**Visit note: folding camera quadcopter**

The customer is a brand that sells leisure gadgets online. They want a folding quadcopter with a camera for beginners, flown by remote and watched on a phone. They expect 50,000 a year. Most of their returns on such goods are for broken propellers and for parcels damaged in the post.

What they ask for:

- Folded, with the propellers left on, it fits a case compartment of 180 x 170 x 75 mm. It is posted in that case and must survive ordinary parcel handling.
- Opened out, it is no more than 430 mm wide from side to side, spinning propellers included.
- It weighs under 250 g ready to fly, to stay below the registration limit in their main markets.
- It hovers for 16 minutes on one charge, outdoors in light wind or indoors, dry, 5 to 40 °C.
- The supply is a single 3.7 V lithium cell, which their shipping papers cover. The owner swaps the pack without tools and charges it from any 5 V micro-USB lead.
- It has a 1080p front camera that the owner can set by hand from level to at least 40° down, and a second camera looking at the ground to hold position.
- Children will force it. An arm must take 20 N at its end against the open stop, and the power button a 20 N thumb.
- The owner changes a broken propeller with a small screwdriver.
- Their existing propeller guards must fit. Each needs a slot 15 mm wide and 4.5 mm high in the outer end of an arm.

The price aim is 24 euros ex works, with pack, without remote.

We would make it ourselves as plastic moulders with a hand assembly line. Our moulds may have one side-moving slide at most, and the line works with plain electric screwdrivers.

## Design

**What hovering for 16 minutes asks**

I plan for 205 g, which leaves something under the 250 g limit. Each rotor then carries 51 g, or 0.5 N. Ideal hover power falls as the propeller grows: T^1.5/√(2ρA) gives 4.0 W per rotor at 65 mm diameter and 1.7 W at 151 mm. Small propellers straight on small motors are cheapest, but more than double the drain. I take 151 mm. With rotor centres 235 mm apart from side to side, 200 mm would already exceed the 430 mm width.

Brushless motors would turn such propellers directly, but each needs a three-phase controller. The 24 euro aim rules that out. I use 8.5 x 20 mm coreless brushed motors, each switched by one MOSFET, with one spur stage of 58 to 11 teeth.

- **Needed:** I estimate 5.2 mN·m per rotor in hover at 5,000 rpm. At 6,300 rpm, full throttle, it is 5.2 x (6300/5000)² = 8.3 mN·m.
- **Available:** The motor gives 1.35 mN·m continuously, so 1.35 x 5.27 x 0.9 = 6.4 mN·m at the rotor. At its 3.3 A limit it gives 2.1 mN·m, so 10 mN·m.

Hover is continuous; full throttle is for short bursts.

The motors draw 1.7 A each at about three quarters duty. With 0.5 A for the electronics, that is 4 x 1.7 x 0.76 + 0.5 = 5.7 A, or 21 W. I budget 22 W. A pouch cell of 1800 mAh holds 6.66 Wh, which is 18 minutes to empty.

**Folding four long arms past each other**

The rotors stand 98.5 mm from their pivots, and the pivots on one flank are 69 mm apart. With all arms on one level, a folding arm meets the other hinge. To clear it, the arm could be only 69 - 9.7 - 10.5 = 49 mm long. The propellers would shrink to about 117 mm and hover power would rise by nearly 30 %, which breaks the flight time.

So the front arms sit at 46 mm above the floor and fold back, and the rear arms sit at 16 mm and fold forward, each through 119°. The 30 mm step is needed: the rear blades rise 19.9 mm above their arm's level, and the front lug hangs 9.2 mm below its own. That leaves 0.9 mm. The price is a fixed order, since the front leg passes only after the rear arm is in.

The shells' seam follows the step, so every arm root lies between an upper and a lower lug. A 4.4 mm post from the upper shell passes through the arm, and a 10.3 mm hollow journal on the arm's cover turns in the lower shell. One screw from below clamps post to post, so tightening it doesn't pinch the arm. A finger moulded into the lower shell clicks into two notches in the root. I aim for about 1.5 N at the pod to release it, or 0.15 N·m, far above any rotor's reaction.

The 20 N on an arm is the hard case. It makes 20 x (98.5 + 10.5) = 2,180 N·mm, and the stop works at a radius of about 8.8 mm, so some 250 N reach the lug walls. I put radial shoulders on both arm and cover to share it. The lower wall is 2 mm thick there and ribbed back to the bearing ring.

**Arms, gears and propellers**

Arm and cover are ABS mouldings that close into a box, joined by four pegs and four screws. The covers carry the legs. Motor seat and bush bore are formed by the same half of the mould, so the 10.38 mm centre distance doesn't depend on how the halves meet. Six crush ribs grip the motor. The guard's slot takes the arm's single slide.

The pinion is nylon and the wheel acetal, both moulded. Profile shifts of plus and minus 0.3 strengthen the small pinion and leave the centre distance unchanged. The wheel is pressed on a 2 mm stainless shaft in two bought oil-filled bronze bushes. The shaft's head takes the thrust.

Blades are polypropylene, which bends where a stiffer plastic would snap. They swing on steel pins between two ABS hub halves, so they give way when they hit something and lie back for packing. The hub sits on two flats of the wheel's stem under one screw, which is all the owner undoes.

**A body built round an upright pack**

The two arm levels already make the body 52 mm deep, so the cell stands on edge. Its case is 12.8 mm wide and 33.4 mm high. Lying flat, it would run into the rear screw posts at 13 mm from the centreline. On edge it leaves both flanks free for leads. The pack slides in at the tail, and a sprung acetal slider locks it.

Cell and foam sit between a tail wall and a bulkhead. A small board at the pack's front end carries the micro-USB socket, a 0.75 A charger and the power socket. The worst current is 4 x 3.3 + 0.5 = 13.7 A, so I buy a 15 A blade plug.

A moulded tray forms the tunnel's upper part and carries the flight board. A strip of it stands 0.15 mm behind the power switch to back it up, but the solder takes a hard thumb's push until that gap closes. The video board lies low in the nose above the downward camera. The front camera sits in a barrel whose trunnions carry O-rings squeezed between barrel and lower shell; friction holds any angle, and stops end the travel at 45°.

Motor leads run inside the arm and down the hollow journal, where about 1.25 mm is free round the screw's well. They climb the flank to keyed plugs on the flight board, so folding twists them near the axis and hardly pulls them.

**Putting it together**

At 50,000 a year, steel moulds pay for all the plastic pieces. ABS suits the shells, and thread-forming screws save inserts.

Each arm is built first: bushes, motor with pinion, shaft, then the wheel, pressed on while the operator sees it mesh. Gear cap and cover follow. The lower shell takes cameras and video board, then the four arms, then the tray with the flight board. After the plugs are in, the upper shell goes on with eight screws, all from below. Propellers come last. To replace an arm, those eight screws come out and its leads are unplugged.

**Check against the note**

- **Folded size:** met, at 159 x 152 x 67 mm with the blades laid back, against 180 x 170 x 75 mm. The pods alone are 88 mm wide. The blades are loose, so the case must keep them there.
- **Open width:** met, 385 mm against 430 mm.
- **Mass:** 205 g estimated, to be weighed.
- **Flight time:** 18 minutes calculated to an empty cell; 16 minutes uses about nine tenths of it. To be tested, also at 5 °C; a shortfall needs a larger cell.
- **Supply and charging:** met for the one 3.7 V cell and for the swap, by the slider without tools. The pack comes out to charge, for at least 1.8/0.75 = 2.4 hours. Charging from any lead stays open: a USB 2.0 port gives only 0.5 A, so the charger must cut back there.
- **Cameras:** met, 45° of tilt against 40°, and a second camera looking down.
- **20 N on an arm:** to be tested. I expect the lug walls to come close to yield, so there is no margin. The 1.2 mm upper wall must be thickened or ribbed before the test.
- **20 N on the button:** to be tested, once the gap behind the switch is closed.
- **Propeller change:** met, one screw.
- **Guard slot:** met, 15 x 4.5 mm at its narrowest. Whether their guards clear a 151 mm propeller has to be checked on a sample.
- **Parcel handling and temperature range:** to be tested.
- **Slides:** met; the upper shell and the arms have one each.
- **Hand line:** open. Every screw goes in straight, but the pack is welded ultrasonically. Without a welder, its case must be redrawn for screws.
- **Price:** not costed; to be done before moulds are ordered. Brushed motors, moulded gears and screws without inserts serve it.

The main weakness is thrust. I estimate 1.6 times the weight on a full pack and 1.25 near the end, which should do for light wind, to be tested, but not for lively flying. If it doesn't, stronger motors are needed. The gear cap is open over the pinion and the wheel's rim, so sand can get in; these openings must be covered.

design.py (build123d, millimetres) builds the pieces and their assembly, and ends with product, the parts list, where each made piece names the folder of its shop programs. Its other words: bodies: what moves as one, the first standing still; joins: how the copies of a body hold; joints: a tree, each at 0 in the pose drawn; after: joints that move first; holds_by: the pair that keeps a setting, or hand, or load; stops: copies that meet at the end of a range; couples: gears, screws, belts and cables; followers: pushed along until they touch; springs: their two ends; cables: drawn only; order: each copy with the way it comes from, and how far; show: about six seconds of the product at work; comes_out: pulls right out; limbs: a latch, tab or flap that bends as part of its piece; yearly: how many are made in a year; spec: the ratings, loads, sizes and flows of such a product; drives: what moves each axis; tools: tool points with their payload; balances: it walks, flies, swims or balances. Part 1 of 3:

FILE: design.py
"""Folding camera quadcopter with four geared brushed drives. The nose points to -y."""

import functools
import math

from build123d import *


DRAFT, RIB_DRAFT, PRESS, LEAD_IN, CRUSH, RIB_D, SEAT_PLAY = 1.0, 0.6, 0.06, 0.3, 0.09, 1, 0.04
SLOPE = math.tan(math.radians(DRAFT))
ADD, CUT, KEEP = Mode.ADD, Mode.SUBTRACT, Mode.INTERSECT

# Axes
PIVOT_X, PIVOT_Y = 32, 34.5
FRONT_Z, REAR_Z = 46, 16  # the levels of the two pairs of arms, and of the shells' seam beside them
ARM_L, ARM_ANGLE, FOLD = 98.5, 30, 119  # the fold ends where the pod nears the flank
HUB_ANGLE = 92.5
CORNERS = {"rear right": (1, 1), "rear left": (-1, 1), "front left": (-1, -1), "front right": (1, -1)}
BLADE_LAG = {1: (2.5, 2.5), -1: (-1, -3.5)}

# Body: y, half width at the seam, height of the roof
HULL = [(-86, 19.9, 53.4), (-68, 20.9, 55.6), (-50, 21.8, 57.0), (-32, 22.7, 57.9), (-14, 23.3, 58.4),
        (4, 23.0, 58.5), (22, 22.3, 58.3), (40, 21.7, 57.9), (59, 21.0, 57.1), (79, 19.8, 55.6)]
NOSE_Y, TAIL_Y, BELLY_Z, SEAM_KNEE = -83.2, 74.4, 6, 12
WALL, ROOF = 1.2, 1.5
SHOULDER_W, SHOULDER_H, CROWN = 5.8, 7.5, 1.3
BILGE_W, BILGE_H = 4, 5
CHIN_Z, CHIN_BACK = 34, 9
CHEEK = [(23.8, -42), (22.7, -58), (19.6, -79)]
PANEL_W, PANEL_Y, PANEL_BOW, PANEL_R, PANEL_DEPTH = 25, -4.8, 0.8, 4.2, 0.55
POSTS = [(sx * 13, y) for y in (-50, 56) for sx in (-1, 1)]
VENTS = [(sx * x, y) for y in (-32, 8) for x in (8.2, 10.8) for sx in (-1, 1)]
FLANK_PAD = [(20.45, 18), (19.5, 46), (24, 46), (24, 18)]  # the wall is 1.9 thick above each rear lug, which bears on it in a hard landing
TAB_Y, TAB_X = 48, 20.05  # ribs that line up the two flanks
SCOOP_Y, SCOOP_R = 57, 4  # room for a fingertip ahead of the pack's pull tab

# Arm hinges
LUG_R, LUG_ANGLE, LUG_L, LUG_TOP, LUG_BOTTOM, LUG_CHAMFER, LUG_ROOF = 9.7, 37.5, 25, 6.4, -9.2, 1.3, 1.7
BLEND_AT, BLEND_R = 3, 2.5  # of each rear lug into the flank
ROOT_H, ROOT_R, ROOT_WALL, COVER_ROOT_R, PLAY = 4, 8.2, 1.8, 7.4, 0.15
JOURNAL_D, JOURNAL_BORE, JOURNAL_END, PIVOT_D, PIVOT_END, PIVOT_PLAY = 10.3, 8.2, -5.8, 4.4, -1, 0.2
STOP_ANGLE, STOP_R, STOP_RIB_X, STOP_RIB_T = 42.5, 9.6, 7.1, 1.2  # the open stop's faces are radial, so that the lug's wall takes the push end on
WIRE_GAP_ANGLE, WIRE_SLIT, WIRE_SLIT_DEPTH = 255, 1.3, 1.4  # the slit in the cover pinches the leads
FORK_AT, FORK_ASIDE, FORK_GAP, FORK_TOP = 13, 6, 1.5, -4.6  # the fork in the lug keeps them in the ring's gap while the arm goes in
# The detent's finger, 14 N/mm, presses with 3.5 N in a notch and 10.5 N between them, and gives way at about 1.5 N on the pod
DETENT_ANGLE, DETENT_R, DETENT_RAMP, DETENT_PRELOAD = 199, 7.65, 35, 0.35  # it is drawn as moulded, so far into its notch
FINGER_R, FINGER_T, FINGER_TIP_T, FINGER_W, FINGER_TOP, NOSE_H = 8.45, 1.9, 1.3, 9, 3.9, 2.2
FINGER_PAD, FINGER_PAD_H = [(20.4, 36.4), (20.4, 33.4), (21.8, 33.4), (21.8, 26.5), (25, 26.5), (28.4, 27.8), (24.4, 39.3)], 0.8  # floor and flank are thicker at its root

# Thread-forming screws: diameter, length
SHELL_SCREW, SMALL_SCREW, BOARD_SCREW, CAP_SCREW = (1.7, 6), (1.4, 5), (1.4, 4), (1.2, 3.5)
WELL_D, SMALL_WELL_D, BOSS_D, SMALL_BOSS_D = 3.6, 3.1, 4.0, 3.2

# Gears
MODULE, PINION_TEETH, GEAR_TEETH, SHIFT, BACKLASH, TOOTH_LEAD_IN = 0.3, 11, 58, 0.3, 0.06, 0.25
RATIO = GEAR_TEETH / PINION_TEETH
MESH_PLAY = 0.03  # on the centre distance; the contact ratio is 1.4, and 1.1 when that is 0.1 wider still
MOTOR_X = ARM_L - MODULE * (PINION_TEETH + GEAR_TEETH) / 2 - MESH_PLAY
PINION_Z, PINION_H, PINION_BORE = 8.8, 3, 0.99  # the knurl on the motor's shaft, which stands 0.05 proud and grips, is left plain

# Arm: x runs from the pivot to the rotor
ARM_W, ARM_WALL, COVER_WALL, ARM_TOP, POD_R, POD_TOP = 11.4, 1.0, 1.1, 11.1, 10.5, 12
STEP_NEAR, STEP_FAR, STEP_H, RAMP_END, ARM_EDGE = 15, 40, 0.7, 80, 0.4
CHAMBER_D, RECESS_D, PINION_WAY, FLOOR_Z, MOTOR_Z = 18.8, 9.1, 4.6, 8.8, 7.8
TUBE_D, BUSH_D, BUSH_L, FLANGE_D, FLANGE_T, BUSH_Z = 6.6, 4, 3, 5, 0.5, (1, 8.5)  # BUSH_Z: the seats of the two flanges
EYE_X, EYE_SEAT = MOTOR_X - 4.3, 12.1
EYE_HEAD_ROOM = 2.5  # the cap's ring is relieved round its screw's head
GUARD_W, GUARD_Z, GUARD_H = 15, 3.3, 4.5  # at the slot's narrow, inner end
HOOK_ANGLE, HOOK_R, HOOK_REACH, HOOK_H, TONGUE_IN, TONGUE_OUT = 13, 8.85, 0.5, 0.9, 9.5, 10.65
HOOK_END = MOTOR_Z - 0.1 - HOOK_H
PEG_D, PEG_H = 2, 2.3
COVER_PEGS = [(-4.8, -2.8), (-4.8, 2.8), (28, 0), (60, 0)]  # they make arm and cover bend as one beam
BEAM_SCREWS, POD_SCREWS = [(46, 0), (73, 0)], [(ARM_L, -7.85), (ARM_L, 7.85)]  # the pod's pair holds the leg's root
COVER_SCREWS, COVER_BOSS_Z = BEAM_SCREWS + POD_SCREWS, -1.5
CUP_X, CUP_BOTTOM = 84, -15.4  # the cup round the motor's tail
LEG_TOP, FOOT_R, POD_EDGE = (97.3, 13.4, 12.4, 3), 1, 0.6  # middle, length, width, corner
LEG_TIP = {FRONT_Z: (95.2, 7.4, 8.4, 2), REAR_Z: (95.7, 7, 6, 2)}
LENS_W, LENS_NECK, LENS_OUT, LAMP_X, LAMP_Z = 12.6, 10.8, 0.9, 101.5, -1.35
CAP_T, CAP_SLOTS, CAP_DISC_R, CAP_RING_R, CAP_RELIEF = 1, (50, 115, -50, -115), 8.9, 3.25, (1.5, 2.2, 0.5)

# Motor 8520
MOTOR_D, MOTOR_L, MOTOR_SHAFT, MOTOR_OUT, LEAD_Y = 8.5, 20, 1, 4, 1.3
MOTOR_RPM, MOTOR_OHMS, MOTOR_LIMIT = 53000, 0.42, 3.3  # the flight board lets no motor draw more amperes
PACK_AMPS, ROTOR_RPM = 4 * MOTOR_LIMIT + 0.5, 6300  # the most that the pack gives; a propeller at full throttle on a full pack

# Rotor; heights count from the arm's level
SHAFT_D, SHAFT_PLAY, SHAFT_HEAD, SHAFT_HEAD_H, SHAFT_Z, SHAFT_L = 2, 0.04, 3.4, 0.7, 0.2, 13.1  # 0.35 of end play
KNURL_D, KNURL_L = 1.8, 4.1  # the knurl's crests, 0.05 proud, pass through the bushes
GEAR_Z, GEAR_FACE, GEAR_LIFT, GEAR_HUB_D, STEM_D, STEM_FLATS = 9.05, 2.1, 0.15, 5.4, 4, 3.2
HUB_Z, HUB_T, HUB_GAP, HUB_TOP_T, STRAP_H = 13.8, 1.6, 3, 1.4, 0.5
HUB_TIP_R, HUB_SIDE, HUB_POST_D, PIN_X = 3.3, 6.3, 5.8, 6.8
PIN_D, PIN_HEAD, PIN_HEAD_H, PIN_L, PIN_PRESS, EYE_PLAY = 1.6, 2.4, 0.5, 5.8, 0.025, 0.15
BLADE_Z, HUB_TOP_Z = HUB_Z + HUB_T + HUB_GAP / 2, HUB_Z + HUB_T + HUB_GAP
STEM_TOP_Z = HUB_TOP_Z - 0.6  # the wheel is gated on the stem's end, and the vestige has this room under the upper hub
EYE_R, EYE_T = 3.1, HUB_GAP - EYE_PLAY
# Blade: distance from its pin, leading edge, trailing edge, angle, thickness, edge land, camber
BLADE = [(1.2, -2.6, 2.6, 0, 2.6, 2.2, 0), (2.5, -3.7, 4.2, 0, 2.5, 1.7, 0), (4, -4.5, 5.9, 1.5, 2.2, 1.2, 0), (6.2, -5.2, 8.3, 5.5, 1.8, 0.9, 0.1),
         (9, -6, 9.8, 11, 1.5, 0.75, 0.45), (12.5, -6.8, 10.4, 15, 1.4, 0.75, 0.8), (18, -7.2, 9.7, 17, 1.3, 0.75, 1.1), (26, -7.4, 8.7, 17.5, 1.25, 0.75, 1.1),
         (35, -7.3, 7.6, 16, 1.2, 0.75, 1), (44, -7, 6.5, 14.5, 1.1, 0.75, 0.85), (52, -6.4, 5.6, 13, 1, 0.75, 0.7), (59, -5.7, 4.7, 11.5, 1, 0.75, 0.6),
         (63.5, -5, 4.1, 11, 0.9, 0.75, 0.5), (66.3, -4.4, 3.7, 10.5, 0.9, 0.75, 0.4), (67.8, -3.8, 3.3, 10.5, 0.9, 0.75, 0.3), (68.5, -2.9, 2.5, 10.5, 0.9, 0.75, 0.2)]
BLADE_RANGE = (-103, 97)  # of an A blade, from straight

# Battery pack: it stands on edge
PACK_Z, PACK_NOSE_Y, PACK_L, PACK_W, PACK_H, PACK_WALL, PACK_R, PACK_TAIL_T = 29.5, -14, 80, 12.8, 33.4, 1.1, 2.2, 1.2
PACK_FLOOR = PACK_Z - PACK_H / 2 - 0.1  # the rails that it slides on
CASE_PEG = (-1, PACK_L - 1.8)  # it locates the lid's nose end, as the cap does its tail
PACK_CAP_W, PACK_CAP_H, PACK_CAP_D, PACK_CAP_WALL, PACK_CAP_R = 18.6, 35, 5.2, 1.4, 2
PACK_PEGS, PACK_PEG_D = [(sx * 7.55, sy * 14.8) for sx in (-1, 1) for sy in (-1, 1)], 1.2
WINDOW_W, WINDOW_TOP, WINDOW_BOTTOM, WINDOW_BEVEL, LOCK_TRAVEL = 10, 11.5, -9, 0.4, 3.5
BOLT_W, BOLT_T, BOLT_TOP, BOLT_PLAY = 7, 3, 19.7, 0.35
SPRING_X, SPRING_Z, SPRING_D, SPRING_WIRE, SPRING_COILS, SPRING_SEAT, SPRING_L, SPRING_FREE = 6.9, -1.2, 2, 0.25, 18, -5, 11, 14.5  # 3.8 N free the pack
CELL_T, CELL_W, CELL_L, CELL_FRONT, PAD_T, END_PAD_T, END_PAD_GAP, PAD_R = 9, 30, 70, 8.1, 1.2, 1, 0.7, 2  # the pads are squeezed by about 30 %
PACK_BOARD, PACK_BOARD_DEPTH = (10, 30.5, 0.8), 5.4
BULKHEAD, LEDGE_X, BOARD_RIBS = (-5.5, 3.6), 3.9, (-4.9, 5.4, 12.4)  # behind the board, and before it
SOCKET, SOCKET_UP, BLADE_PITCH, USB_UP, CHARGE_LAMP_UP, CELL_LEAD_X, NTC_LEAD = (7, 9.6), 8.9, 5, -10, 2, 2.5, (2.6, 4.6)
PLUG_D, PLUG_EAR_X, PLUG_EAR_Z = 6, 7, 43

# Tray and boards
DECK_Z, DECK_T, DECK_W, TUNNEL_DEPTH, TUNNEL_RIBS = 47.4, 1, 16.8, 22, (-9, 17, 48)
BOARD_R, PACK_BOARD_R, BOARD_HOLE_D, PACK_VOLTS = 2, 1.5, 1.6, 3.7
FLIGHT_BOARD, FLIGHT_Y, FLIGHT_Z = (33, 58, 1), -5, 50.4
FLIGHT_HOLES = [(sx * 13.5, sy * 26) for sx in (-1, 1) for sy in (-1, 1)]
MOTOR_PLUG_Y, LAMP_PLUG_Y, POWER_PAD, BARO_AT, RADIO_AT = {-1: -17.5, 1: 3}, -9.5, (3, -20.2), (-6, 23.5), (6, 27)
# Keyed board sockets: width, depth, height, poles, pitch
MOTOR_LINK, LAMP_LINK, VIDEO_LINK = (6.75, 6.1, 2, 2, 1.5), (4, 4.3, 2.9, 2, 1), (6, 4.3, 2.9, 4, 1)
MOUTH_IN, PLUG_OUT = 0.8, 0.9
VIDEO_BOARD, VIDEO_Y, VIDEO_Z = (32, 26, 1), -32, 12.6
VIDEO_HOLES = [(sx * 13.5, sy * 10.5) for sx in (-1, 1) for sy in (-1, 1)]
VIDEO_AERIAL = (-14.5, 0)
BUTTON_Y, BUTTON_Z, BUTTON_W, BUTTON_H, BUTTON_SEAT_X, BUTTON_OUT, BUTTON_GAP, SWITCH_X, CLICK = 12, 48.65, 8, 3.8, 20.5, 2.3, 0.3, 14.7, 0.25

# Cameras
CAMERA_Y, CAMERA_Z, CAMERA_R, CAMERA_HALF, SNOUT_Z, TILT = -69.5, 34, 10.5, 11.65, 12, 45
TRUNNION_D, TRUNNION_END, CAMERA_PEGS = 4, 14, [(-7, 5), (7, -5)]
BAY_HALF, BAY_BACK, TAIL_BAY_HALF = 12.2, -58.1, PACK_CAP_W / 2 + 0.3
STOP_UP, CLOCK_RIB_X, FLEX_WAY = 5, 3.2, 10.4  # the flex of 18 ways is 9.5 wide
FRONT_MODULE, DOWN_MODULE = (8.5, 4, 7, 4), (8, 3, 5, 1.8)  # base side and height, lens barrel and its length


# ---------------------------------------------------------------- features


def drafted(sketch, z0, z1, mode=ADD, taper=DRAFT):
    """Extrudes a plan from z0 to z1, where it is smaller by its draft."""
    with BuildPart() as feature:
        extrude(Pos(0, 0, z0) * sketch, z1 - z0, dir=(0, 0, 1))
        if taper:
            draft(feature.faces().filter_by(Plane.XY, reverse=True), Plane((0, 0, z0), z_dir=(0, 0, z1 - z0)), taper)
    add(feature.part, mode=mode)


def posts(points, d, z0, z1, mode=ADD, taper=DRAFT):
    """Round posts or holes, d across at z0, that narrow toward z1."""
    tip, planes = d / 2 - abs(z1 - z0) * math.tan(math.radians(taper)), [Plane((*p, z0), x_dir=(1, 0, 0), z_dir=(0, 0, z1 - z0)) for p in points]
    add([Solid.make_cone(d / 2, tip, abs(z1 - z0), p) if taper else Solid.make_cylinder(d / 2, abs(z1 - z0), p) for p in planes], mode=mode)


def pilots(points, screw, z0, z1, taper=0):
    """Cored holes for thread-forming screws that enter at z0, with a lead-in; half way down they are 0.8 of the screw."""
    posts(points, 0.8 * screw[0] + abs(z1 - z0) * math.tan(math.radians(taper)), z0, z1, CUT, taper)
    posts(points, 0.8 * screw[0] + 0.3, z0, z0 + math.copysign(0.25, z1 - z0), CUT, 40)


def plan(points, r=0):
    with BuildSketch() as sketch:
        with BuildLine():
            Polyline(*points, close=True)
        make_face()
        if r:
            fillet(sketch.vertices(), r)
    return sketch.sketch


def oblong(x0, x1, y0, y1, r=0):
    return plan([(x0, y0), (x1, y0), (x1, y1), (x0, y1)], r)


def centred(w, h, r=0, x=0, y=0):
    return oblong(x - w / 2, x + w / 2, y - h / 2, y + h / 2, r)


def slot(a, b, d):
    with BuildSketch() as sketch:
        with Locations(((a[0] + b[0]) / 2, (a[1] + b[1]) / 2)):
            SlotCenterToCenter(math.dist(a, b), d, math.degrees(math.atan2(b[1] - a[1], b[0] - a[0])))
    return sketch.sketch


def polar(r, angle, aside=0, centre=(0, 0)):
    c, s = math.cos(math.radians(angle)), math.sin(math.radians(angle))
    return centre[0] + r * c - aside * s, centre[1] + r * s + aside * c


def sector(centre, r0, r1, a0, a1):
    with BuildSketch() as sketch:
        with BuildLine():
            arcs = [ThreePointArc(*(polar(r, a, 0, centre) for a in (a0, (a0 + a1) / 2, a1))) for r in (r0, r1)]
            for end in (0, 1):
                Line(arcs[0] @ end, arcs[1] @ end)
        make_face()
    return sketch.sketch


def across(points, half, mode=ADD, x=0):
    """A side view (y, z), extruded to both sides of x."""
    extrude(Plane.YZ.offset(x) * plan(points), half, both=True, mode=mode)


def along(points, half, mode=ADD):
    """A side view (x, z), extruded to both sides of y = 0."""
    extrude(Plane.XZ * plan(points), half, both=True, mode=mode)


def teeth(count, shift, backlash=0):
    """Involute spur teeth at 20 degrees, the first on +x."""
    pitch, pressure = MODULE * count / 2, math.radians(20)
    base, tip, root = pitch * math.cos(pressure), pitch + MODULE * (1 + shift), pitch - MODULE * (1.25 - shift)
    involute = lambda a: math.tan(a) - a
    thick = MODULE * (math.pi / 2 + 2 * shift * math.tan(pressure)) - backlash
    half = lambda r: math.degrees(thick / (2 * pitch) + involute(pressure) - involute(math.acos(min(base / r, 1))))
    start, step, edges = max(base, root), 360 / count, []
    for k in range(count):
        for side in (-1, 1):
            flank = [polar(r, k * step + side * half(r)) for r in (start, (start + tip) / 2, tip)]
            edges.append(Edge.make_three_point_arc(*flank))
            if root < start:
                edges.append(Edge.make_line(polar(root, k * step + side * half(start)), flank[0]))
        edges.append(Edge.make_three_point_arc(*(polar(tip, k * step + side * half(tip)) for side in (-1, 0, 1))))
        edges.append(Edge.make_three_point_arc(*(polar(root, k * step + a) for a in (half(start), step / 2, step - half(start)))))
    return Face(Wire(edges))


# ---------------------------------------------------------------- the body's skin


def level(corner):
    return REAR_Z if corner[1] > 0 else FRONT_Z


def lug_point(corner, r=0, angle=0, aside=0):
    """A point beside a pivot; angles are those of the rear right one, mirrored for the others."""
    x, y = polar(r, angle, aside, (PIVOT_X, PIVOT_Y))
    return corner[0] * x, corner[1] * y


def seam_z(y):
    return REAR_Z + (FRONT_Z - REAR_Z) * min(max((SEAM_KNEE - y) / (2 * SEAM_KNEE), 0), 1)


@functools.cache
def beyond_seam(side):
    """All that lies above (1) or below (-1) the stepped seam."""
    with BuildPart() as room:
        across([(-150, FRONT_Z), (-SEAM_KNEE, FRONT_Z), (SEAM_KNEE, REAR_Z), (150, REAR_Z), (150, side * 150), (-150, side * 150)], 100)
    return room.part


def canopy_section(y, half, top, inset):
    flank = lambda z: half - inset - (z - seam_z(y)) * SLOPE
    top, wide, high = top - inset * ROOF / WALL, SHOULDER_W - 0.8 * inset, SHOULDER_H - 0.8 * inset
    knee, brow = (flank(top - high), top - high), (flank(top - high) - wide, top - CROWN)
    fall = 2 * CROWN / brow[0]
    curves = [[(flank(10), 10), knee], [knee, (flank(top - 0.5 * high), top - 0.5 * high), (brow[0] + 0.62 * wide, brow[1] - 0.62 * wide * fall), brow]]
    curves += [[brow, (0, top + CROWN), (-brow[0], brow[1])], *([(-x, z) for x, z in c[::-1]] for c in curves[::-1]), [(-flank(10), 10), (flank(10), 10)]]
    return Face(Wire([Edge.make_bezier(*((x, y, z) for x, z in c)) for c in curves]))


def belly_section(y, half, inset):
    flank = lambda z: half - inset - (seam_z(y) - z) * SLOPE
    knee = BELLY_Z + BILGE_H + 0.35 * inset
    side = [(flank(50), 50), (flank(knee), knee), (flank(knee) - 1.4 * BILGE_W, knee - 1.4 * BILGE_H)]
    return Face(Wire.make_polygon([(x, y, z) for x, z in side] + [(-x, y, z) for x, z in side[::-1]]))


def end_plan(nose, inset):
    """The blunt nose or the round tail, seen from above."""
    half = [(18.6, NOSE_Y + 1), (26, -58), (26, 30)] if nose else [(12, TAIL_Y), (26, 57.5), (26, -30)]
    with BuildSketch() as sketch:
        with BuildLine():
            Polyline(*half, *((-x, y) for x, y in half[::-1]), *([(0, NOSE_Y)] if nose else []), close=True)
        make_face()
        if nose:
            fillet(sketch.vertices().sort_by(Axis.Y)[1:3], 3.5)
            fillet(sketch.vertices().sort_by(Axis.Y)[0], 120)
        else:
            fillet(sketch.vertices().sort_by(Axis.Y)[-2:], 16)
        if inset:
            offset(amount=-inset, kind=Kind.INTERSECTION)
    return sketch.sketch


def cheek_plan(inset):
    with BuildSketch() as sketch:
        with BuildLine():
            sides = [ThreePointArc(*((sx * x, y) for x, y in CHEEK)) for sx in (-1, 1)]
            for end in (0, 1):
                Line(sides[0] @ end, sides[1] @ end)
        make_face()
        if inset:
            offset(amount=-inset, kind=Kind.INTERSECTION)
    return sketch.sketch


@functools.cache
def ends(side, inset):
    """What trims the nose and the tail of the upper (1) or lower (-1) shell."""
    with BuildPart() as trim:
        for nose, z in ((True, FRONT_Z), (False, REAR_Z)):
            drafted(end_plan(nose, inset - 2 * SLOPE), z - 2 * side, 62 if side > 0 else BELLY_Z + inset)
    return trim.part


@functools.cache
def canopy(inset):
    with BuildPart() as skin:
        loft([canopy_section(*row, inset) for row in HULL])
    return skin.part


@functools.cache
def lug(corner, side, inset):
    height = LUG_TOP - inset * LUG_ROOF / WALL if side > 0 else LUG_BOTTOM + inset
    with BuildSketch() as outline:
        add(slot(lug_point(corner), lug_point(corner, -LUG_L + LUG_R - 6, LUG_ANGLE), 2 * (LUG_R - inset + SLOPE)))
        if corner[1] > 0 and not inset:
            start, centre = (lug_point(corner, -BLEND_AT, LUG_ANGLE, LUG_R + SLOPE + r) for r in (0, BLEND_R))
            low, inner = centre[1] - BLEND_R, corner[0] * (PIVOT_X - 16)
            with BuildLine():
                blend = RadiusArc(start, (centre[0], low), corner[0] * BLEND_R)
                Polyline(blend @ 1, (inner, low), (inner, low - 10), lug_point(corner), blend @ 0)
            make_face()
    with BuildPart() as shoulder:
        drafted(outline.sketch, level(corner) - side, level(corner) + height)
        chamfer(shoulder.edges().group_by(Axis.Z)[-1 if side > 0 else 0], LUG_CHAMFER - 0.6 * inset)
    return shoulder.part


@functools.cache
def upper_skin(inset):
    """The upper shell's outside, or a body so far inside it; it runs on below the seam."""
    with BuildPart() as skin:
        add(canopy(inset))
        if not inset:
            drafted(cheek_plan(-0.45), FRONT_Z - 1, FRONT_Z + 6, taper=24)
        add(ends(1, inset), mode=KEEP)
        add([lug(c, 1, inset) for c in CORNERS.values()])
    return skin.part


@functools.cache
def lower_skin(inset):
    """The lower shell's outside, or a body so far inside it; it runs on above the seam."""
    with BuildPart() as skin:
        loft([belly_section(y, half, inset) for y, half, _ in HULL])
        drafted(cheek_plan(inset - 0.07), FRONT_Z + 1, BELLY_Z + BILGE_H + 3, taper=4.5)
        add(ends(-1, inset), mode=KEEP)
        chin = NOSE_Y + 1.05 * inset
        across([(chin - CHIN_BACK, 2 * CHIN_Z - BELLY_Z), (chin + 1.2 * CHIN_BACK, BELLY_Z - 0.2 * (CHIN_Z - BELLY_Z)), (-100, 0)], 30, CUT)
        # bays for the camera and for the pack's cap
        drafted(oblong(-BAY_HALF - inset, BAY_HALF + inset, -95, BAY_BACK + inset), FRONT_Z + 3, 0, CUT, -DRAFT)
        drafted(oblong(-TAIL_BAY_HALF - inset, TAIL_BAY_HALF + inset, PACK_NOSE_Y + PACK_L - PACK_TAIL_T - 0.15 - inset, 90), REAR_Z + 3, 0, CUT, -DRAFT)
        drafted(oblong(-PACK_W / 2 - 0.2 - inset, PACK_W / 2 + 0.2 + inset, SCOOP_Y - inset, 90, SCOOP_R + inset), REAR_Z + 3, 0, CUT, -DRAFT)
        add([lug(c, -1, inset) for c in CORNERS.values()])
    return skin.part


@functools.cache
def arm_windows(side):
    """The room that each arm sweeps in its lugs; its two edges are the hinge's stops."""
    with BuildPart() as windows:
        for c in CORNERS.values():
            half, shut = ARM_W / 2 + SLOPE + 0.02, ARM_ANGLE - FOLD
            fan = [(0, ARM_ANGLE, half), (half / math.tan(math.radians(STOP_ANGLE)), ARM_ANGLE, half), (16, ARM_ANGLE + STOP_ANGLE, SLOPE + 0.02), (24, ARM_ANGLE, 0),
                   (24, ARM_ANGLE - FOLD / 2, 0), (20, shut, -half), (0, shut, -half)]
            drafted(plan([lug_point(c, *p) for p in fan]), level(c) - side, level(c) + side * (ROOT_H + PLAY))
    return windows.part


def pack_doorway():
    half, top = PACK_CAP_W / 2 + 0.2, PACK_Z + PACK_CAP_H / 2 + 0.3
    with BuildPart() as door:
        extrude(Plane.XZ.offset(-80) * plan([(half, top), (-half, top), (-half - 40 * 0.6 * SLOPE, top - 40), (half + 40 * 0.6 * SLOPE, top - 40)], PACK_CAP_R), 16, dir=(0, -1, 0))
    return door.part


def sideways(sketch, x0, x1):
    """A side core's tip: a side view (y, z) that widens from x0 to x1."""
    with BuildPart() as core:
        drafted(sketch, x0, x1, taper=-DRAFT)
    return Plane.YZ * core.part


def button_hole():
    straight = (BUTTON_W - BUTTON_H) / 2
    return sideways(slot((BUTTON_Y - straight, BUTTON_Z), (BUTTON_Y + straight, BUTTON_Z), BUTTON_H + 0.3), BUTTON_SEAT_X - 0.4, BUTTON_SEAT_X + 4)


def make_upper_shell():
    half, front, rear = PANEL_W / 2 + 0.3, PANEL_Y - 0.3, TAIL_Y + 3.5
    with BuildSketch() as outline:
        with BuildLine():
            bow = ThreePointArc((-half, front + PANEL_BOW), (0, front), (half, front + PANEL_BOW))
            Polyline(bow @ 1, (half, rear), (-half, rear), bow @ 0)
        make_face()
        fillet(outline.vertices(), PANEL_R)
    with BuildPart() as panel:
        drafted(outline.sketch, 53, 61, taper=0)
        add(canopy(PANEL_DEPTH * WALL / ROOF), mode=CUT)
        chamfer(panel.faces().filter_by(lambda f: f.normal_at().Z < -0.9)[0].edges(), PANEL_DEPTH + 0.2)
    with BuildPart() as inside:
        posts(POSTS, BOSS_D, DECK_Z + DECK_T, 60, taper=-RIB_DRAFT)
        for sx in (-1, 1):
            drafted(plan([(sx * x, y) for x, y in FLANK_PAD]), REAR_Z + LUG_TOP - LUG_ROOF, 58, taper=-DRAFT)
            # prongs over the camera's trunnions, and keepers for the pack's bolt
            drafted(centred(1, TRUNNION_D - 0.3, x=sx * (BAY_HALF + 0.95), y=CAMERA_Y), CAMERA_Z + TRUNNION_D / 2 + 0.1, 58, taper=-RIB_DRAFT)
            drafted(oblong(sx * 1.7, sx * 2.7, PACK_NOSE_Y + PACK_L + PACK_CAP_D - PACK_CAP_WALL + BOLT_PLAY, 76), PACK_Z + PACK_CAP_H / 2 + 0.3, 58, taper=-RIB_DRAFT)
        drafted(oblong(BUTTON_SEAT_X, 24, BUTTON_Y - 6, BUTTON_Y + 6), BUTTON_Z - 3.2, 58, taper=-RIB_DRAFT)
    with BuildPart() as clip:
        add(upper_skin(WALL / 2))
        drafted(centred(32, 8, y=CAMERA_Y), CAMERA_Z, FRONT_Z, taper=0)
        add(inside.part, mode=KEEP)
    with BuildPart() as shell:
        add(upper_skin(0))
        add(beyond_seam(1), mode=KEEP)
        add([upper_skin(WALL), panel.part, arm_windows(1), pack_doorway()], mode=CUT)
        add(clip.part)
        for c in CORNERS.values():
            z = level(c)
            posts([lug_point(c)], PIVOT_D + 2.2, z + ROOT_H + PLAY, z + LUG_TOP - 0.5, taper=-DRAFT)
            posts([lug_point(c)], PIVOT_D, z + ROOT_H + PLAY, z + PIVOT_END)
            pilots([lug_point(c)], SHELL_SCREW, z + PIVOT_END, z + LUG_TOP - WALL)
        pilots(POSTS, SHELL_SCREW, DECK_Z + DECK_T, DECK_Z + DECK_T + 6.4)
        add(button_hole(), mode=CUT)
    return shell.part


@functools.cache
def bay_notches():
    """Slots for the camera's trunnions and flex, and the mouth of the pack's tunnel."""
    with BuildPart() as notches:
        r = TRUNNION_D / 2 + 0.1
        across([(CAMERA_Y - r, CAMERA_Z), (CAMERA_Y + r, CAMERA_Z), (CAMERA_Y + r + 0.3, FRONT_Z + 1), (CAMERA_Y - r - 0.3, FRONT_Z + 1)], TRUNNION_END + 0.3)
        with Locations(Location((0, CAMERA_Y, CAMERA_Z), (0, 90, 0))):
            Cylinder(r, 2 * (TRUNNION_END + 0.3))
        drafted(centred(BAY_HALF * 2 - 1, 8, y=CAMERA_Y), CAMERA_Z - 4, FRONT_Z + 2, CUT, 0)
        drafted(centred(FLEX_WAY, 3, y=BAY_BACK + 0.9), CAMERA_Z - 7, FRONT_Z + 1, taper=-DRAFT)
        drafted(oblong(-PACK_W / 2 - 0.4, PACK_W / 2 + 0.4, SCOOP_Y - 2, PACK_NOSE_Y + PACK_L - 0.5), PACK_FLOOR - 0.1, REAR_Z + 1, taper=-DRAFT)
    return notches.part


def screw_wells(grow=0, mode=CUT):
    """The wells in which the eight shell screws are driven from below."""
    posts(POSTS, WELL_D + 2 * grow, DECK_Z - 1 + min(grow, 1), BELLY_Z - 1 + 1.5 * (mode == ADD), mode, -RIB_DRAFT)
    for c in CORNERS.values():
        posts([lug_point(c)], WELL_D + 2 * grow, level(c) + PIVOT_END - 1 + min(grow, 1), level(c) + LUG_BOTTOM - 1 + 1.5 * (mode == ADD), mode, -RIB_DRAFT)


def make_lower_shell():
    floor = BELLY_Z + WALL - 0.3
    video = [(x, y + VIDEO_Y) for x, y in VIDEO_HOLES]
    with BuildPart() as tabs:
        for c in ALL:
            drafted(plan([(c[0] * x, c[1] * y) for x, y in FINGER_PAD]), level(c) + LUG_BOTTOM + WALL + FINGER_PAD_H, BELLY_Z, taper=-DRAFT)
        for sx in (-1, 1):
            drafted(oblong(sx * (TAB_X - 3), sx * 23, TAB_Y - 0.55, TAB_Y + 0.55), floor, REAR_Z - 0.2, taper=RIB_DRAFT)
        add(lower_skin(WALL / 2), mode=KEEP)
        for sx in (-1, 1):
            drafted(oblong(sx * (TAB_X - 2.8), sx * TAB_X, TAB_Y - 0.45, TAB_Y + 0.45), REAR_Z - 0.2, REAR_Z + 2, taper=0)
    with BuildPart() as rails:
        for sx in (-1, 1):
            drafted(oblong(sx * 3, sx * 4, PACK_NOSE_Y + 2, SCOOP_Y - 0.5), floor, PACK_FLOOR, taper=RIB_DRAFT)
        across([(SCOOP_Y - 4, PACK_FLOOR), (SCOOP_Y, PACK_FLOOR - 0.4), (SCOOP_Y, PACK_FLOOR)], 6, CUT)
    with BuildPart() as shell:
        add(lower_skin(0))
        add(beyond_seam(-1), mode=KEEP)
        add([lower_skin(WALL), arm_windows(-1), bay_notches()], mode=CUT)
        add([tabs.part, rails.part])
        screw_wells(1, ADD)
        for c in CORNERS.values():
            add(hinge_seat(c))
            add(detent_window(c), mode=CUT)
        posts(video, SMALL_BOSS_D, VIDEO_Z, floor, taper=-DRAFT)
        pilots(video, SMALL_SCREW, VIDEO_Z, BELLY_Z + WALL)
        # pocket and window of the downward camera
        drafted(centred(DOWN_MODULE[0] + 2.2, DOWN_MODULE[0] + 2.2, 1, y=VIDEO_Y), floor, floor + 2.6)
        drafted(centred(DOWN_MODULE[0] + 0.2, DOWN_MODULE[0] + 0.2, y=VIDEO_Y), floor + 1.1, floor + 3, CUT, -DRAFT)
        posts([(0, VIDEO_Y)], DOWN_MODULE[2] + 0.1, BELLY_Z - 1, floor + 2, CUT, 0)
        screw_wells()
        posts(POSTS, SHELL_SCREW[0] + 0.2, DECK_Z - 2, DECK_Z + 1, CUT, 0)
        for c in CORNERS.values():
            posts([lug_point(c)], SHELL_SCREW[0] + 0.2, level(c) + PIVOT_END - 2, level(c), CUT, 0)
        with BuildSketch(Plane.XY.offset(BELLY_Z - 1)):
            with Locations(*VENTS):
                SlotOverall(13, 1.3, 90)
        extrude(amount=WALL + 1.2, mode=CUT)
    return shell.part


def detent_tooth(seat, base, deeper=0):
    """The nose of the finger, or the notch, which is deeper so that both flanks bear: (radius, aside) points."""
    half = lambda r: 0.22 + (r - seat) / math.tan(math.radians(DETENT_RAMP))
    return [(r, s * half(r)) for r, s in ((seat - deeper, -1), (seat - deeper, 1), (base, 1), (base, -1))]


def detent_window(corner):
    """The blade of the mould that comes through the lug's floor and forms the underside of the nose."""
    half = detent_tooth(DETENT_R - DETENT_PRELOAD, FINGER_R + 0.15)[2][1] + 0.2
    corners = [(r, s * half) for r, s in ((DETENT_R - 0.7, -1), (FINGER_R + 0.15, -1), (FINGER_R + 0.15, 1), (DETENT_R - 0.7, 1))]
    with BuildPart() as window:
        drafted(plan([lug_point(corner, r, DETENT_ANGLE, s) for r, s in corners]), level(corner) + FINGER_TOP - NOSE_H, level(corner) + LUG_BOTTOM - 1, taper=-RIB_DRAFT)
    return window.part


def hinge_seat(corner):
    """The journal's bearing ring with its gap and fork for the wires, the buttress behind the open stop, and the detent finger."""
    z, floor = level(corner), level(corner) + LUG_BOTTOM + WALL - 0.3
    point = functools.partial(lug_point, corner)
    radial = lambda corners, angle=DETENT_ANGLE: plan([point(r, angle, s) for r, s in corners])
    strip = lambda r0, r1, s0, s1, angle=DETENT_ANGLE: radial([(r0, s0), (r0, s1), (r1, s1), (r1, s0)], angle)
    with BuildPart() as pad:
        for s0, s1 in ((FORK_ASIDE - FORK_GAP / 2 - 1.6, FORK_ASIDE - FORK_GAP / 2), (FORK_ASIDE + FORK_GAP / 2, LUG_R)):
            drafted(strip(FORK_AT - 0.55, FORK_AT + 0.55, s0, s1, LUG_ANGLE + 180), floor, z + FORK_TOP)
        stop = ARM_ANGLE + STOP_ANGLE
        arc = (math.degrees(math.atan2(*reversed([s * v for s, v in zip(corner, polar(1, a))]))) for a in (stop - 8, LUG_ANGLE + 90))
        drafted(sector(point(), COVER_ROOT_R + 0.25, LUG_R, *arc), floor, z - 0.3, taper=RIB_DRAFT)
        drafted(strip(JOURNAL_D / 2 + 0.6, LUG_R, -0.7, 0.7, stop - 4), floor, z - ROOT_H - PLAY)
        add(lug(corner, -1, WALL / 2), mode=KEEP)
        add(arm_windows(-1), mode=CUT)
    with BuildPart() as seat:
        add(pad.part)
        posts([point()], JOURNAL_D + 2.5, z - ROOT_H - PLAY, floor, taper=-DRAFT)
        posts([point()], JOURNAL_D + PIVOT_PLAY, z - ROOT_H - PLAY, floor, CUT, RIB_DRAFT)
        posts([point()], JOURNAL_D + PIVOT_PLAY + 2 * LEAD_IN, z - ROOT_H - PLAY, z - ROOT_H - PLAY - 2 * LEAD_IN, CUT, 45)
        drafted(strip(2, 8, -2.4, 2.4, WIRE_GAP_ANGLE), floor, z, CUT, -DRAFT)
        # the finger tapers, which evens out its stress; the nose's sloping top lets the arm's root in
        top, half, lean = z + FINGER_TOP, FINGER_W / 2, 0.13
        loft([Pos(0, 0, floor) * strip(FINGER_R, FINGER_R + FINGER_T, -half, half), Pos(0, 0, top) * strip(FINGER_R + lean, FINGER_R + lean + FINGER_TIP_T, lean - half, half - lean)])
        nose = lambda back, height: Pos(0, 0, height) * radial(detent_tooth(DETENT_R - DETENT_PRELOAD + back, FINGER_R + 0.3))
        loft([nose(0, top - NOSE_H), nose(0.03, top - 0.5), nose(0.5, top)], ruled=True)
    return seat.part


def make_tray():
    flight = [(x, y + FLIGHT_Y) for x, y in FLIGHT_HOLES]
    ears = [(sx * PLUG_EAR_X, PACK_NOSE_Y - PLUG_D / 2) for sx in (-1, 1)]
    front, rear, top = POSTS[0][1], POSTS[-1][1], DECK_Z + DECK_T
    with BuildPart() as tray:
        with BuildSketch(Plane.XY.offset(DECK_Z)) as deck:
            add(oblong(-DECK_W / 2, DECK_W / 2, front, rear))
            add([slot(*POSTS[k:k + 2], 7.8) for k in (0, 2)])
            add([slot(flight[k], flight[k + 2], 6) for k in (0, 1)])
            add(slot(*ears, 5))
            add(oblong(0, SWITCH_X - 1.9, BUTTON_Y - 3, BUTTON_Y + 3, 1))  # takes a thumb's force off the switch's solder
            add(centred(9, 5, 1, y=FLIGHT_Y + POWER_PAD[1]), mode=CUT)  # way of the supply leads
            add([centred(9, 12, 2, y=y) for y in (-40.5, 0, 35)], mode=CUT)
        extrude(amount=DECK_T)
        inner, low = PACK_W / 2 + 0.1, DECK_Z - TUNNEL_DEPTH
        for sx in (-1, 1):
            # the tunnel's walls run on to the front posts as ribs
            drafted(oblong(sx * inner, sx * (inner + 1.4), front, rear + 2), DECK_Z, low, taper=RIB_DRAFT)
        across([(front - 1, PLUG_EAR_Z + 0.2), (PACK_NOSE_Y + 1, PLUG_EAR_Z + 0.2), (PACK_NOSE_Y + 2, low - 1), (front - 1, low - 1)], DECK_W, CUT)
        for y in TUNNEL_RIBS:  # they keep the pack down on its rails
            drafted(centred(2 * inner + 1, 1.2, y=y), DECK_Z, 2 * PACK_Z - PACK_FLOOR + 0.1)
        for x, y in flight:  # ribs under the board's four brackets, for the push that seats a plug; the rear ones end at the tunnel
            root = -x / 2 if y < PACK_NOSE_Y else math.copysign(inner + 0.6, x)
            for aside in (-2.2, 2.2):
                drafted(oblong(root, x + math.copysign(0.8, x), y + aside - 0.6, y + aside + 0.6), DECK_Z, DECK_Z - 2.5)
        drafted(centred(2 * POSTS[1][0] - WELL_D - 3, 1.2, y=front), DECK_Z, PLUG_EAR_Z - 0.2, taper=RIB_DRAFT)
        posts(POSTS, 7.7, DECK_Z, DECK_Z - 1.5)
        posts(POSTS, WELL_D + 2.2, DECK_Z, DECK_Z - 2, CUT, -3)
        posts(POSTS, SHELL_SCREW[0] + 0.2, DECK_Z - 1, top + 1, CUT, 0)
        posts(flight, SMALL_BOSS_D + 0.2, top, FLIGHT_Z)
        pilots(flight, BOARD_SCREW, FLIGHT_Z, DECK_Z - 1)
        posts(ears, SMALL_BOSS_D + 0.2, DECK_Z, PLUG_EAR_Z)
        pilots(ears, SMALL_SCREW, PLUG_EAR_Z, DECK_Z + 0.1)
    return tray.part


def make_power_button():
    """z points out of the flank from the seat of its flange."""
    straight = (BUTTON_W - BUTTON_H) / 2
    with BuildPart() as button:
        drafted(slot((-straight, 0), (straight, 0), BUTTON_H), 0, BUTTON_OUT)
        fillet(button.edges().group_by(Axis.Z)[-1], 0.4)
        drafted(centred(BUTTON_W + 3, BUTTON_H + 0.2, 0.6), 0, -1.1)
        for sx in (-1, 1):
            posts([(sx * (straight + 0.1), 0)], 1.6, -1.1, BUTTON_OUT - 1, CUT)
        posts([(0, 0)], 2, -1.1, SWITCH_X + 2.75 + BUTTON_GAP - BUTTON_SEAT_X)
    return button.part


# ---------------------------------------------------------------- arms


def broken_edge(sy, *line):
    """A chamfer between the arm's flank and its top, along a line of (x, height)."""
    corner = plan([(-sy * 2 * ARM_EDGE, ARM_EDGE), (sy * ARM_EDGE, ARM_EDGE), (sy * ARM_EDGE, -2 * ARM_EDGE)])
    loft([Pos(x, sy * (ARM_W / 2 - z * SLOPE), z) * (Plane.YZ * corner) for x, z in line], ruled=True, mode=CUT)


@functools.cache
def arm_skin(inset):
    """The outside of arm B, or a body so far inside it."""
    half, rise = ARM_W / 2, (STEP_FAR - STEP_NEAR) / ARM_W
    with BuildPart() as beam:
        drafted(oblong(0, ARM_L, inset - half, half - inset), 0, ARM_TOP - inset)
        along([(0, ROOT_H + STEP_H - inset), (STEP_NEAR, ROOT_H + STEP_H - inset), (RAMP_END, ARM_TOP - inset), (RAMP_END, 20), (0, 20)], ARM_W, CUT)
        step = [(-5, ARM_W), (STEP_NEAR - half * rise + 2.5 * inset, ARM_W), (STEP_FAR + half * rise + 2.5 * inset, -ARM_W), (-5, -ARM_W)]
        drafted(plan(step), ROOT_H - inset, ROOT_H + 6, CUT, -22)
        if not inset:
            for sy, end in ((1, STEP_NEAR), (-1, STEP_FAR)):
                broken_edge(sy, (-1, ROOT_H), (end, ROOT_H))
                broken_edge(sy, (STEP_NEAR, ROOT_H + STEP_H), (RAMP_END, ARM_TOP), (ARM_L, ARM_TOP))
        posts([(0, 0)], 2 * (ROOT_R - inset * ROOT_WALL / ARM_WALL), 0, ROOT_H - inset)
        posts([(ARM_L, 0)], 2 * (POD_R - inset), 0, POD_TOP if not inset else FLOOR_Z - inset, taper=RIB_DRAFT)
    return beam.part


def gear_chamber(grow=0):
    posts([(ARM_L, 0)], CHAMBER_D + 2 * grow, POD_TOP + 0.01, FLOOR_Z - grow, CUT, RIB_DRAFT)
    posts([(MOTOR_X, 0)], RECESS_D + 2 * grow, POD_TOP + 0.01, FLOOR_Z - grow, CUT)


def guard_slot():
    with BuildPart() as window:
        add(sideways(centred(GUARD_W, GUARD_H, 0.3, y=GUARD_Z), ARM_L + 5.5, ARM_L + 12))
        posts([(ARM_L, 0)], 2 * (POD_R - ARM_WALL), 0, 8, CUT)
    return window.part


def hook_notch():
    """The gear cap's tongue lies in it, and hooks under the chamber's floor."""
    with BuildPart() as notch:
        drafted(sector((ARM_L, 0), HOOK_R + HOOK_REACH, POD_R + 0.5, -HOOK_ANGLE - 1.2, HOOK_ANGLE + 1.2), HOOK_END - 0.1, POD_TOP + 0.1, taper=-DRAFT)
    return notch.part


def ribbed_seat(centre, d, z0, z1, crush):
    """A bore that is so close at z0 that it centres the part even when it is warm, with six straight crush ribs that grip it."""
    posts([centre], d + SEAT_PLAY, z0, z1, CUT, -RIB_DRAFT)
    posts([polar((d - crush + RIB_D) / 2, 30 + 60 * k, 0, centre) for k in range(6)], RIB_D, z0, z1, taper=0)


def lead_in(centre, d, mouth, way):
    """A chamfer at the mouth of a bore that runs up (1) or down (-1) from there."""
    posts([centre], d + 2 * LEAD_IN, mouth, mouth + 2 * LEAD_IN * way, CUT, 40)


def stop_shoulder(side):
    """The plan of the shoulder on a root's side that meets the end of the lug's wall."""
    corners = [polar(STOP_R - 1.8, STOP_ANGLE), polar(STOP_R, STOP_ANGLE), polar(STOP_R, STOP_ANGLE - 9)]
    return plan([(x, side * y) for x, y in corners])

def make_arm_b():
    pod, motor, pod_boss = [(ARM_L, 0)], [(MOTOR_X, 0)], SMALL_BOSS_D - 0.2
    with BuildPart() as room:
        add(arm_skin(ARM_WALL))
        drafted(oblong(MOTOR_X, ARM_L, -ARM_W, ARM_W), MOTOR_Z, POD_TOP, CUT, 0)
        posts(motor, MOTOR_D + 2.6, 0, POD_TOP, CUT, -RIB_DRAFT)
        posts(pod, TUBE_D, BUSH_Z[0], POD_TOP, CUT, -RIB_DRAFT)
        drafted(oblong(MOTOR_X, ARM_L, -0.55, 0.55), BUSH_Z[0] + 1, POD_TOP, CUT, -RIB_DRAFT)  # ties the two seats together
        drafted(centred(STOP_RIB_T, ARM_W, x=STOP_RIB_X), 0, ROOT_H, CUT, -DRAFT)
        posts([(0, 0)], PIVOT_D + 2.2, 0, ROOT_H, CUT, -DRAFT)
        posts(BEAM_SCREWS, SMALL_BOSS_D, 0, POD_TOP, CUT, -RIB_DRAFT)
        for x, y in POD_SCREWS:
            drafted(slot((x, y), (x, 1.5 * y), pod_boss), 0, POD_TOP, CUT, -RIB_DRAFT)
        posts(COVER_PEGS, PEG_D + 2.6, 0, POD_TOP, CUT, -RIB_DRAFT)
        for x in (53, 66.5):
            drafted(centred(1, ARM_W, x=x), 3.5, POD_TOP, CUT, -RIB_DRAFT)
    with BuildPart() as arm:
        add(arm_skin(0))
        add(room.part, mode=CUT)
        drafted(stop_shoulder(1), 0, ROOT_H - ARM_EDGE, taper=RIB_DRAFT)
        gear_chamber()
        posts([(EYE_X, 0)], SMALL_BOSS_D - 0.2, ARM_TOP, FLOOR_Z - 0.2, taper=-DRAFT)
        pilots([(EYE_X, 0)], CAP_SCREW, ARM_TOP, MOTOR_Z - 0.5)
        # motor seat, the pinion's way and two vents
        ribbed_seat(motor[0], MOTOR_D, MOTOR_Z, 0, CRUSH)
        lead_in(motor[0], MOTOR_D, 0, 1)
        posts(motor, PINION_WAY, MOTOR_Z - 1, FLOOR_Z + 0.5, CUT, 2)
        for a in (95, 215):
            drafted(sector(motor[0], 3.1, 4.1, a, a + 50), MOTOR_Z - 0.1, FLOOR_Z + 0.1, CUT, 2)
        # one bore, from the same half of the mould as the motor's, takes both bushes
        posts(pod, FLANGE_D + 0.4, BUSH_Z[1], FLOOR_Z + 1, CUT, -DRAFT)
        ribbed_seat(pod[0], BUSH_D, *reversed(BUSH_Z), PRESS)
        for mouth, way in zip(BUSH_Z, (1, -1)):
            lead_in(pod[0], BUSH_D - 0.2, mouth, way)
        # pivot bore and the two detent notches
        posts([(0, 0)], PIVOT_D + PIVOT_PLAY, ROOT_H, -1, CUT)
        posts([(0, 0)], PIVOT_D + PIVOT_PLAY + 2 * LEAD_IN, ROOT_H, ROOT_H - 2 * LEAD_IN, CUT, 45)
        for a in (DETENT_ANGLE - ARM_ANGLE, DETENT_ANGLE - ARM_ANGLE + FOLD):
            drafted(plan([polar(r, a, s) for r, s in detent_tooth(DETENT_R, ROOT_R + 0.3, 0.1)]), 0, ROOT_H + 0.1, CUT, -RIB_DRAFT)
        posts(COVER_PEGS[:-1], PEG_D + 0.1, 0, PEG_H + 0.4, CUT)
        posts(COVER_PEGS[-1:], PEG_D + 0.1, 0, MOTOR_Z, CUT)  # the tall boss is cored to the roof
        for screws, boss in ((BEAM_SCREWS, SMALL_BOSS_D), (POD_SCREWS, pod_boss)):
            posts(screws, boss, 0, COVER_BOSS_Z, taper=RIB_DRAFT)
        pilots(COVER_SCREWS, SMALL_SCREW, COVER_BOSS_Z, COVER_BOSS_Z + 5.4, RIB_DRAFT)
        add([guard_slot(), hook_notch()], mode=CUT)
    return arm.part


def make_arm_a():
    with BuildPart() as arm:
        add(mirror(make_arm_b(), Plane.XZ, mode=Mode.PRIVATE))
    return arm.part


@functools.cache
def cover_skin(height, inset):
    """The outside of an arm's cover with a leg that reaches so far down, or a body inside it."""
    section = lambda x, length, width, r, z: Pos(0, 0, z) * centred(length - 2 * inset, width - 2 * inset, r - inset, x=x)
    with BuildPart() as skin:
        posts([(ARM_L, 0)], 2 * (POD_R - inset), 0, inset - ROOT_H)
        if not inset:
            fillet(skin.edges().group_by(Axis.Z)[0], POD_EDGE)
        drafted(oblong(0, ARM_L, inset - ARM_W / 2, ARM_W / 2 - inset), 0, inset - ROOT_H)
        posts([(0, 0)], 2 * (COVER_ROOT_R - inset), 0, inset - ROOT_H)
        drafted(slot((CUP_X, 0), (MOTOR_X, 0), ARM_W - 0.2 - 2 * inset), inset - ROOT_H, CUP_BOTTOM + inset, taper=RIB_DRAFT)
        chamfer(skin.edges().group_by(Axis.Z)[0], 0.8 - 0.6 * inset)
        web = lambda width, z: Pos(0, 0, z) * oblong(MOTOR_X, LEG_TIP[height][0], inset - width / 2, width / 2 - inset)
        loft([web(ARM_W - 0.6, inset - ROOT_H), web(LEG_TIP[height][2] - 0.2, CUP_BOTTOM + inset)])
        with BuildPart() as leg:
            loft([section(*LEG_TOP, inset - ROOT_H), section(*LEG_TIP[height], inset - height)])
            if not inset:
                fillet(leg.edges().group_by(Axis.Z)[0], FOOT_R)
    return skin.part


def lens_notch():
    with BuildPart() as notch:
        drafted(oblong(ARM_L + 7, ARM_L + 12, -LENS_NECK / 2 - 0.1, LENS_NECK / 2 + 0.1), COVER_WALL - ROOT_H, 0, taper=-DRAFT)
    return notch.part


def motor_vents():
    """Both sides of the cup are open, so that the propeller's wash cools the can."""
    with BuildPart() as vents:
        for sy in (-1, 1):
            drafted(oblong(MOTOR_X - 5, MOTOR_X + 1.2, sy * 2, sy * 7), CUP_BOTTOM - 1, -ROOT_H - 0.3)
    return vents.part


def arm_cover(height):
    floor = COVER_WALL - ROOT_H
    with BuildPart() as cover:
        add(cover_skin(height, 0))
        add(cover_skin(height, COVER_WALL), mode=CUT)
        posts(COVER_PEGS, PEG_D + 0.7, 0, floor - 0.2, taper=-DRAFT)
        posts(COVER_PEGS, PEG_D, 0, PEG_H - LEAD_IN)
        posts(COVER_PEGS, PEG_D - 2 * (PEG_H - LEAD_IN) * SLOPE, PEG_H - LEAD_IN, PEG_H, taper=40)
        # stop shoulders for both hands, and the rib behind them with its slit for the leads
        for sy in (-1, 1):
            drafted(stop_shoulder(sy), 0, -ROOT_H + 0.1, taper=RIB_DRAFT)
        drafted(centred(STOP_RIB_T, ARM_W - COVER_WALL, x=STOP_RIB_X), 0, floor - 0.2, taper=-DRAFT)
        drafted(centred(STOP_RIB_T + 1, WIRE_SLIT, x=STOP_RIB_X), -WIRE_SLIT_DEPTH, 0.1, CUT, -DRAFT)
        # hollow journal; the edges that the leads pass are broken
        posts([(0, 0)], JOURNAL_D, -ROOT_H, JOURNAL_END + 0.3, taper=RIB_DRAFT)
        posts([(0, 0)], JOURNAL_D - 0.04, JOURNAL_END + 0.3, JOURNAL_END, taper=35)
        posts([(0, 0)], JOURNAL_BORE, JOURNAL_END, 0, CUT, 0)
        lead_in((0, 0), JOURNAL_BORE, JOURNAL_END, 1)
        lead_in((0, 0), JOURNAL_BORE, floor, -1)
        for screws, wall in ((BEAM_SCREWS, 1.1), (POD_SCREWS, 0.9)):
            posts(screws, SMALL_WELL_D + 2 * wall, COVER_BOSS_Z, floor - 0.2, taper=-DRAFT)
        posts(COVER_SCREWS, SMALL_WELL_D, COVER_BOSS_Z - 1, -ROOT_H - 0.5, CUT, -DRAFT)
        posts(COVER_SCREWS, SMALL_SCREW[0] + 0.2, -ROOT_H, 0, CUT, 0)
        for sy in (-1, 1):  # rests for the motor's rim
            drafted(oblong(MOTOR_X + 1.5, MOTOR_X + 2.7, sy * 2.5, sy * 4.4), CUP_BOTTOM + 0.9, MOTOR_Z - MOTOR_L - 0.15)
        add(motor_vents(), mode=CUT)
        if height == FRONT_Z:
            add(lens_notch(), mode=CUT)
            cradle = LAMP_X + 2.6
            drafted(centred(1.6, 5.2, x=cradle), floor - 0.2, -0.3)
            with Locations(Location((cradle, 0, LAMP_Z), (0, 90, 0))):
                Cylinder(1.53, 2, mode=CUT)
            drafted(centred(2, 3.06, x=cradle), LAMP_Z, 0, CUT, 0)
    return cover.part


def make_front_cover():
    return arm_cover(FRONT_Z)


def make_rear_cover():
    return arm_cover(REAR_Z)


def make_lens():
    """Its origin is on the rotor's axis, at the arm's level. It slides down over the cover's wall."""
    angle = lambda w, r: math.degrees(math.asin(w / 2 / r))
    inner, outer, low = POD_R - COVER_WALL - 0.12, POD_R + 0.05, COVER_WALL - ROOT_H + 0.03
    with BuildPart() as lens:
        with BuildSketch(Plane.XY.offset(low)):
            add(sector((0, 0), inner - 1, outer + LENS_OUT, -45, 45))
            add(centred(30, LENS_NECK), mode=KEEP)
            add(sector((0, 0), outer, outer + LENS_OUT, -angle(LENS_W + 0.8, outer + LENS_OUT), angle(LENS_W + 0.8, outer + LENS_OUT)))
            add(sector((0, 0), inner - 1, inner, -angle(LENS_W + 0.8, inner), angle(LENS_W + 0.8, inner)))
        extrude(amount=-low - 0.03)
    return lens.part


def hook_slot():
    return sector((0, 0), 8.3, TONGUE_IN, -HOOK_ANGLE - 1, HOOK_ANGLE + 1)


def make_gear_cap():
    """Its origin is on the rotor's axis, on the pod's rim. It is hooked in at the outer end, swung down and screwed."""
    motor, eye, rim = (MOTOR_X - ARM_L, 0), (EYE_X - ARM_L, 0), POD_R - POD_TOP * math.tan(math.radians(RIB_DRAFT))
    low, catch = HOOK_END - POD_TOP, HOOK_END + HOOK_H - POD_TOP
    with BuildSketch() as window:  # over the pinion, with a relief at each end of the disc's edge
        with Locations(motor):
            Circle(PINION_WAY / 2)
        Circle(CAP_DISC_R, mode=CUT)
        with Locations(*((motor[0] + CAP_RELIEF[0], sy * CAP_RELIEF[1]) for sy in (-1, 1))):
            Circle(CAP_RELIEF[2])
    with BuildPart() as cap:
        with BuildSketch():
            Circle(rim)
            with Locations(motor):
                Circle(CAP_RING_R)
            add(sector((0, 0), 9, TONGUE_OUT, -HOOK_ANGLE - 3, HOOK_ANGLE + 3))
            Circle(GEAR_HUB_D / 2 + 1.1, mode=CUT)
            add(window.sketch, mode=CUT)
            add([sector((0, 0), 8.3, 9.3, a - 14, a + 14) for a in CAP_SLOTS], mode=CUT)
            add(hook_slot(), mode=CUT)  # the hook is moulded through this slot
        extrude(amount=CAP_T)
        drafted(sector(motor, PINION_WAY / 2, CAP_RING_R, 110, 250), ARM_TOP - POD_TOP, 0, taper=0)
        drafted(slot(eye, (eye[0] + 0.25, 0), 3.4), ARM_TOP - POD_TOP, EYE_SEAT - POD_TOP, taper=0)
        posts([eye], CAP_SCREW[0] + 0.15, -2, 1, CUT, 0)
        posts([eye], EYE_HEAD_ROOM, EYE_SEAT - POD_TOP, CAP_T + 0.1, CUT, -DRAFT)
        tongue = [(TONGUE_IN, 0), (TONGUE_OUT, 0), (TONGUE_OUT - 0.08, low), (HOOK_R + 0.1, low), (HOOK_R, catch), (TONGUE_IN - 0.06, catch)]
        revolve(Rot(0, 0, -HOOK_ANGLE) * (Plane.XZ * plan(tongue)), Axis.Z, 2 * HOOK_ANGLE)
    return cap.part


# ---------------------------------------------------------------- drive and propeller


def tooth_lead_in(count, shift, z, way):
    """Chamfers the ends of the teeth at z, where they slide into mesh; the wheel lies above (1) or below (-1)."""
    tip = MODULE * (count / 2 + 1 + shift)
    revolve(Plane.XZ * plan([(tip - 2 * TOOTH_LEAD_IN, z), (tip + 2 * TOOTH_LEAD_IN, z), (tip + 2 * TOOTH_LEAD_IN, z + 2 * TOOTH_LEAD_IN * way)]), Axis.Z, mode=CUT)


def make_pinion():
    """It is pressed on until the ram meets the end of the motor's shaft."""
    with BuildPart() as pinion:
        extrude(teeth(PINION_TEETH, SHIFT), PINION_H, dir=(0, 0, 1))
        tooth_lead_in(PINION_TEETH, SHIFT, PINION_H, -1)
        posts([(0, 0)], PINION_BORE, 0, PINION_H, CUT, 0)
        posts([(0, 0)], PINION_BORE + LEAD_IN, 0, LEAD_IN, CUT, 35)
    return pinion.part


def stem_plan(play=0):
    with BuildSketch() as sketch:
        Circle(STEM_D / 2 + play)
        Rectangle(STEM_FLATS + 2 * play, 2 * STEM_D, mode=KEEP)
    return sketch.sketch


def make_main_gear():
    shoulder, top = HUB_Z - GEAR_Z, STEM_TOP_Z - GEAR_Z
    with BuildPart() as gear:
        extrude(Pos(0, 0, GEAR_LIFT) * teeth(GEAR_TEETH, -SHIFT, BACKLASH), GEAR_FACE, dir=(0, 0, 1))
        tooth_lead_in(GEAR_TEETH, -SHIFT, GEAR_LIFT, 1)
        posts([(0, 0)], 14.3, GEAR_LIFT + 0.5, -1, CUT, -3)
        posts([(0, 0)], 14.3, GEAR_LIFT + GEAR_FACE - 0.5, 4, CUT, -3)
        posts([(0, 0)], GEAR_HUB_D, GEAR_LIFT + 1, shoulder)
        posts([(0, 0)], GEAR_HUB_D, GEAR_LIFT + 1, 0)
        drafted(stem_plan(), shoulder, top, taper=RIB_DRAFT)
        posts([(0, 0)], KNURL_D - PRESS, 0, SHAFT_Z + SHAFT_L - GEAR_Z, CUT, 0)
        posts([(0, 0)], KNURL_D + 0.4, 0, 0.4, CUT, 35)
        pilots([(0, 0)], SMALL_SCREW, top, 1)
    return gear.part


def make_rotor_shaft():
    """Headed below, where it takes the rotor's thrust; the end in the gear is necked and knurled."""
    neck = SHAFT_L - KNURL_L
    with BuildPart() as shaft:
        posts([(0, 0)], SHAFT_HEAD, 0, -SHAFT_HEAD_H, taper=0)
        fillet(shaft.edges().group_by(Axis.Z)[0], 0.3)
        posts([(0, 0)], SHAFT_D - SHAFT_PLAY, 0, neck, taper=0)
        chamfer(shaft.edges().group_by(Axis.Z)[-1], (SHAFT_D - SHAFT_PLAY - KNURL_D) / 2)
        posts([(0, 0)], KNURL_D, neck, SHAFT_L, taper=0)
        chamfer(shaft.edges().group_by(Axis.Z)[-1], 0.2)
    return shaft.part
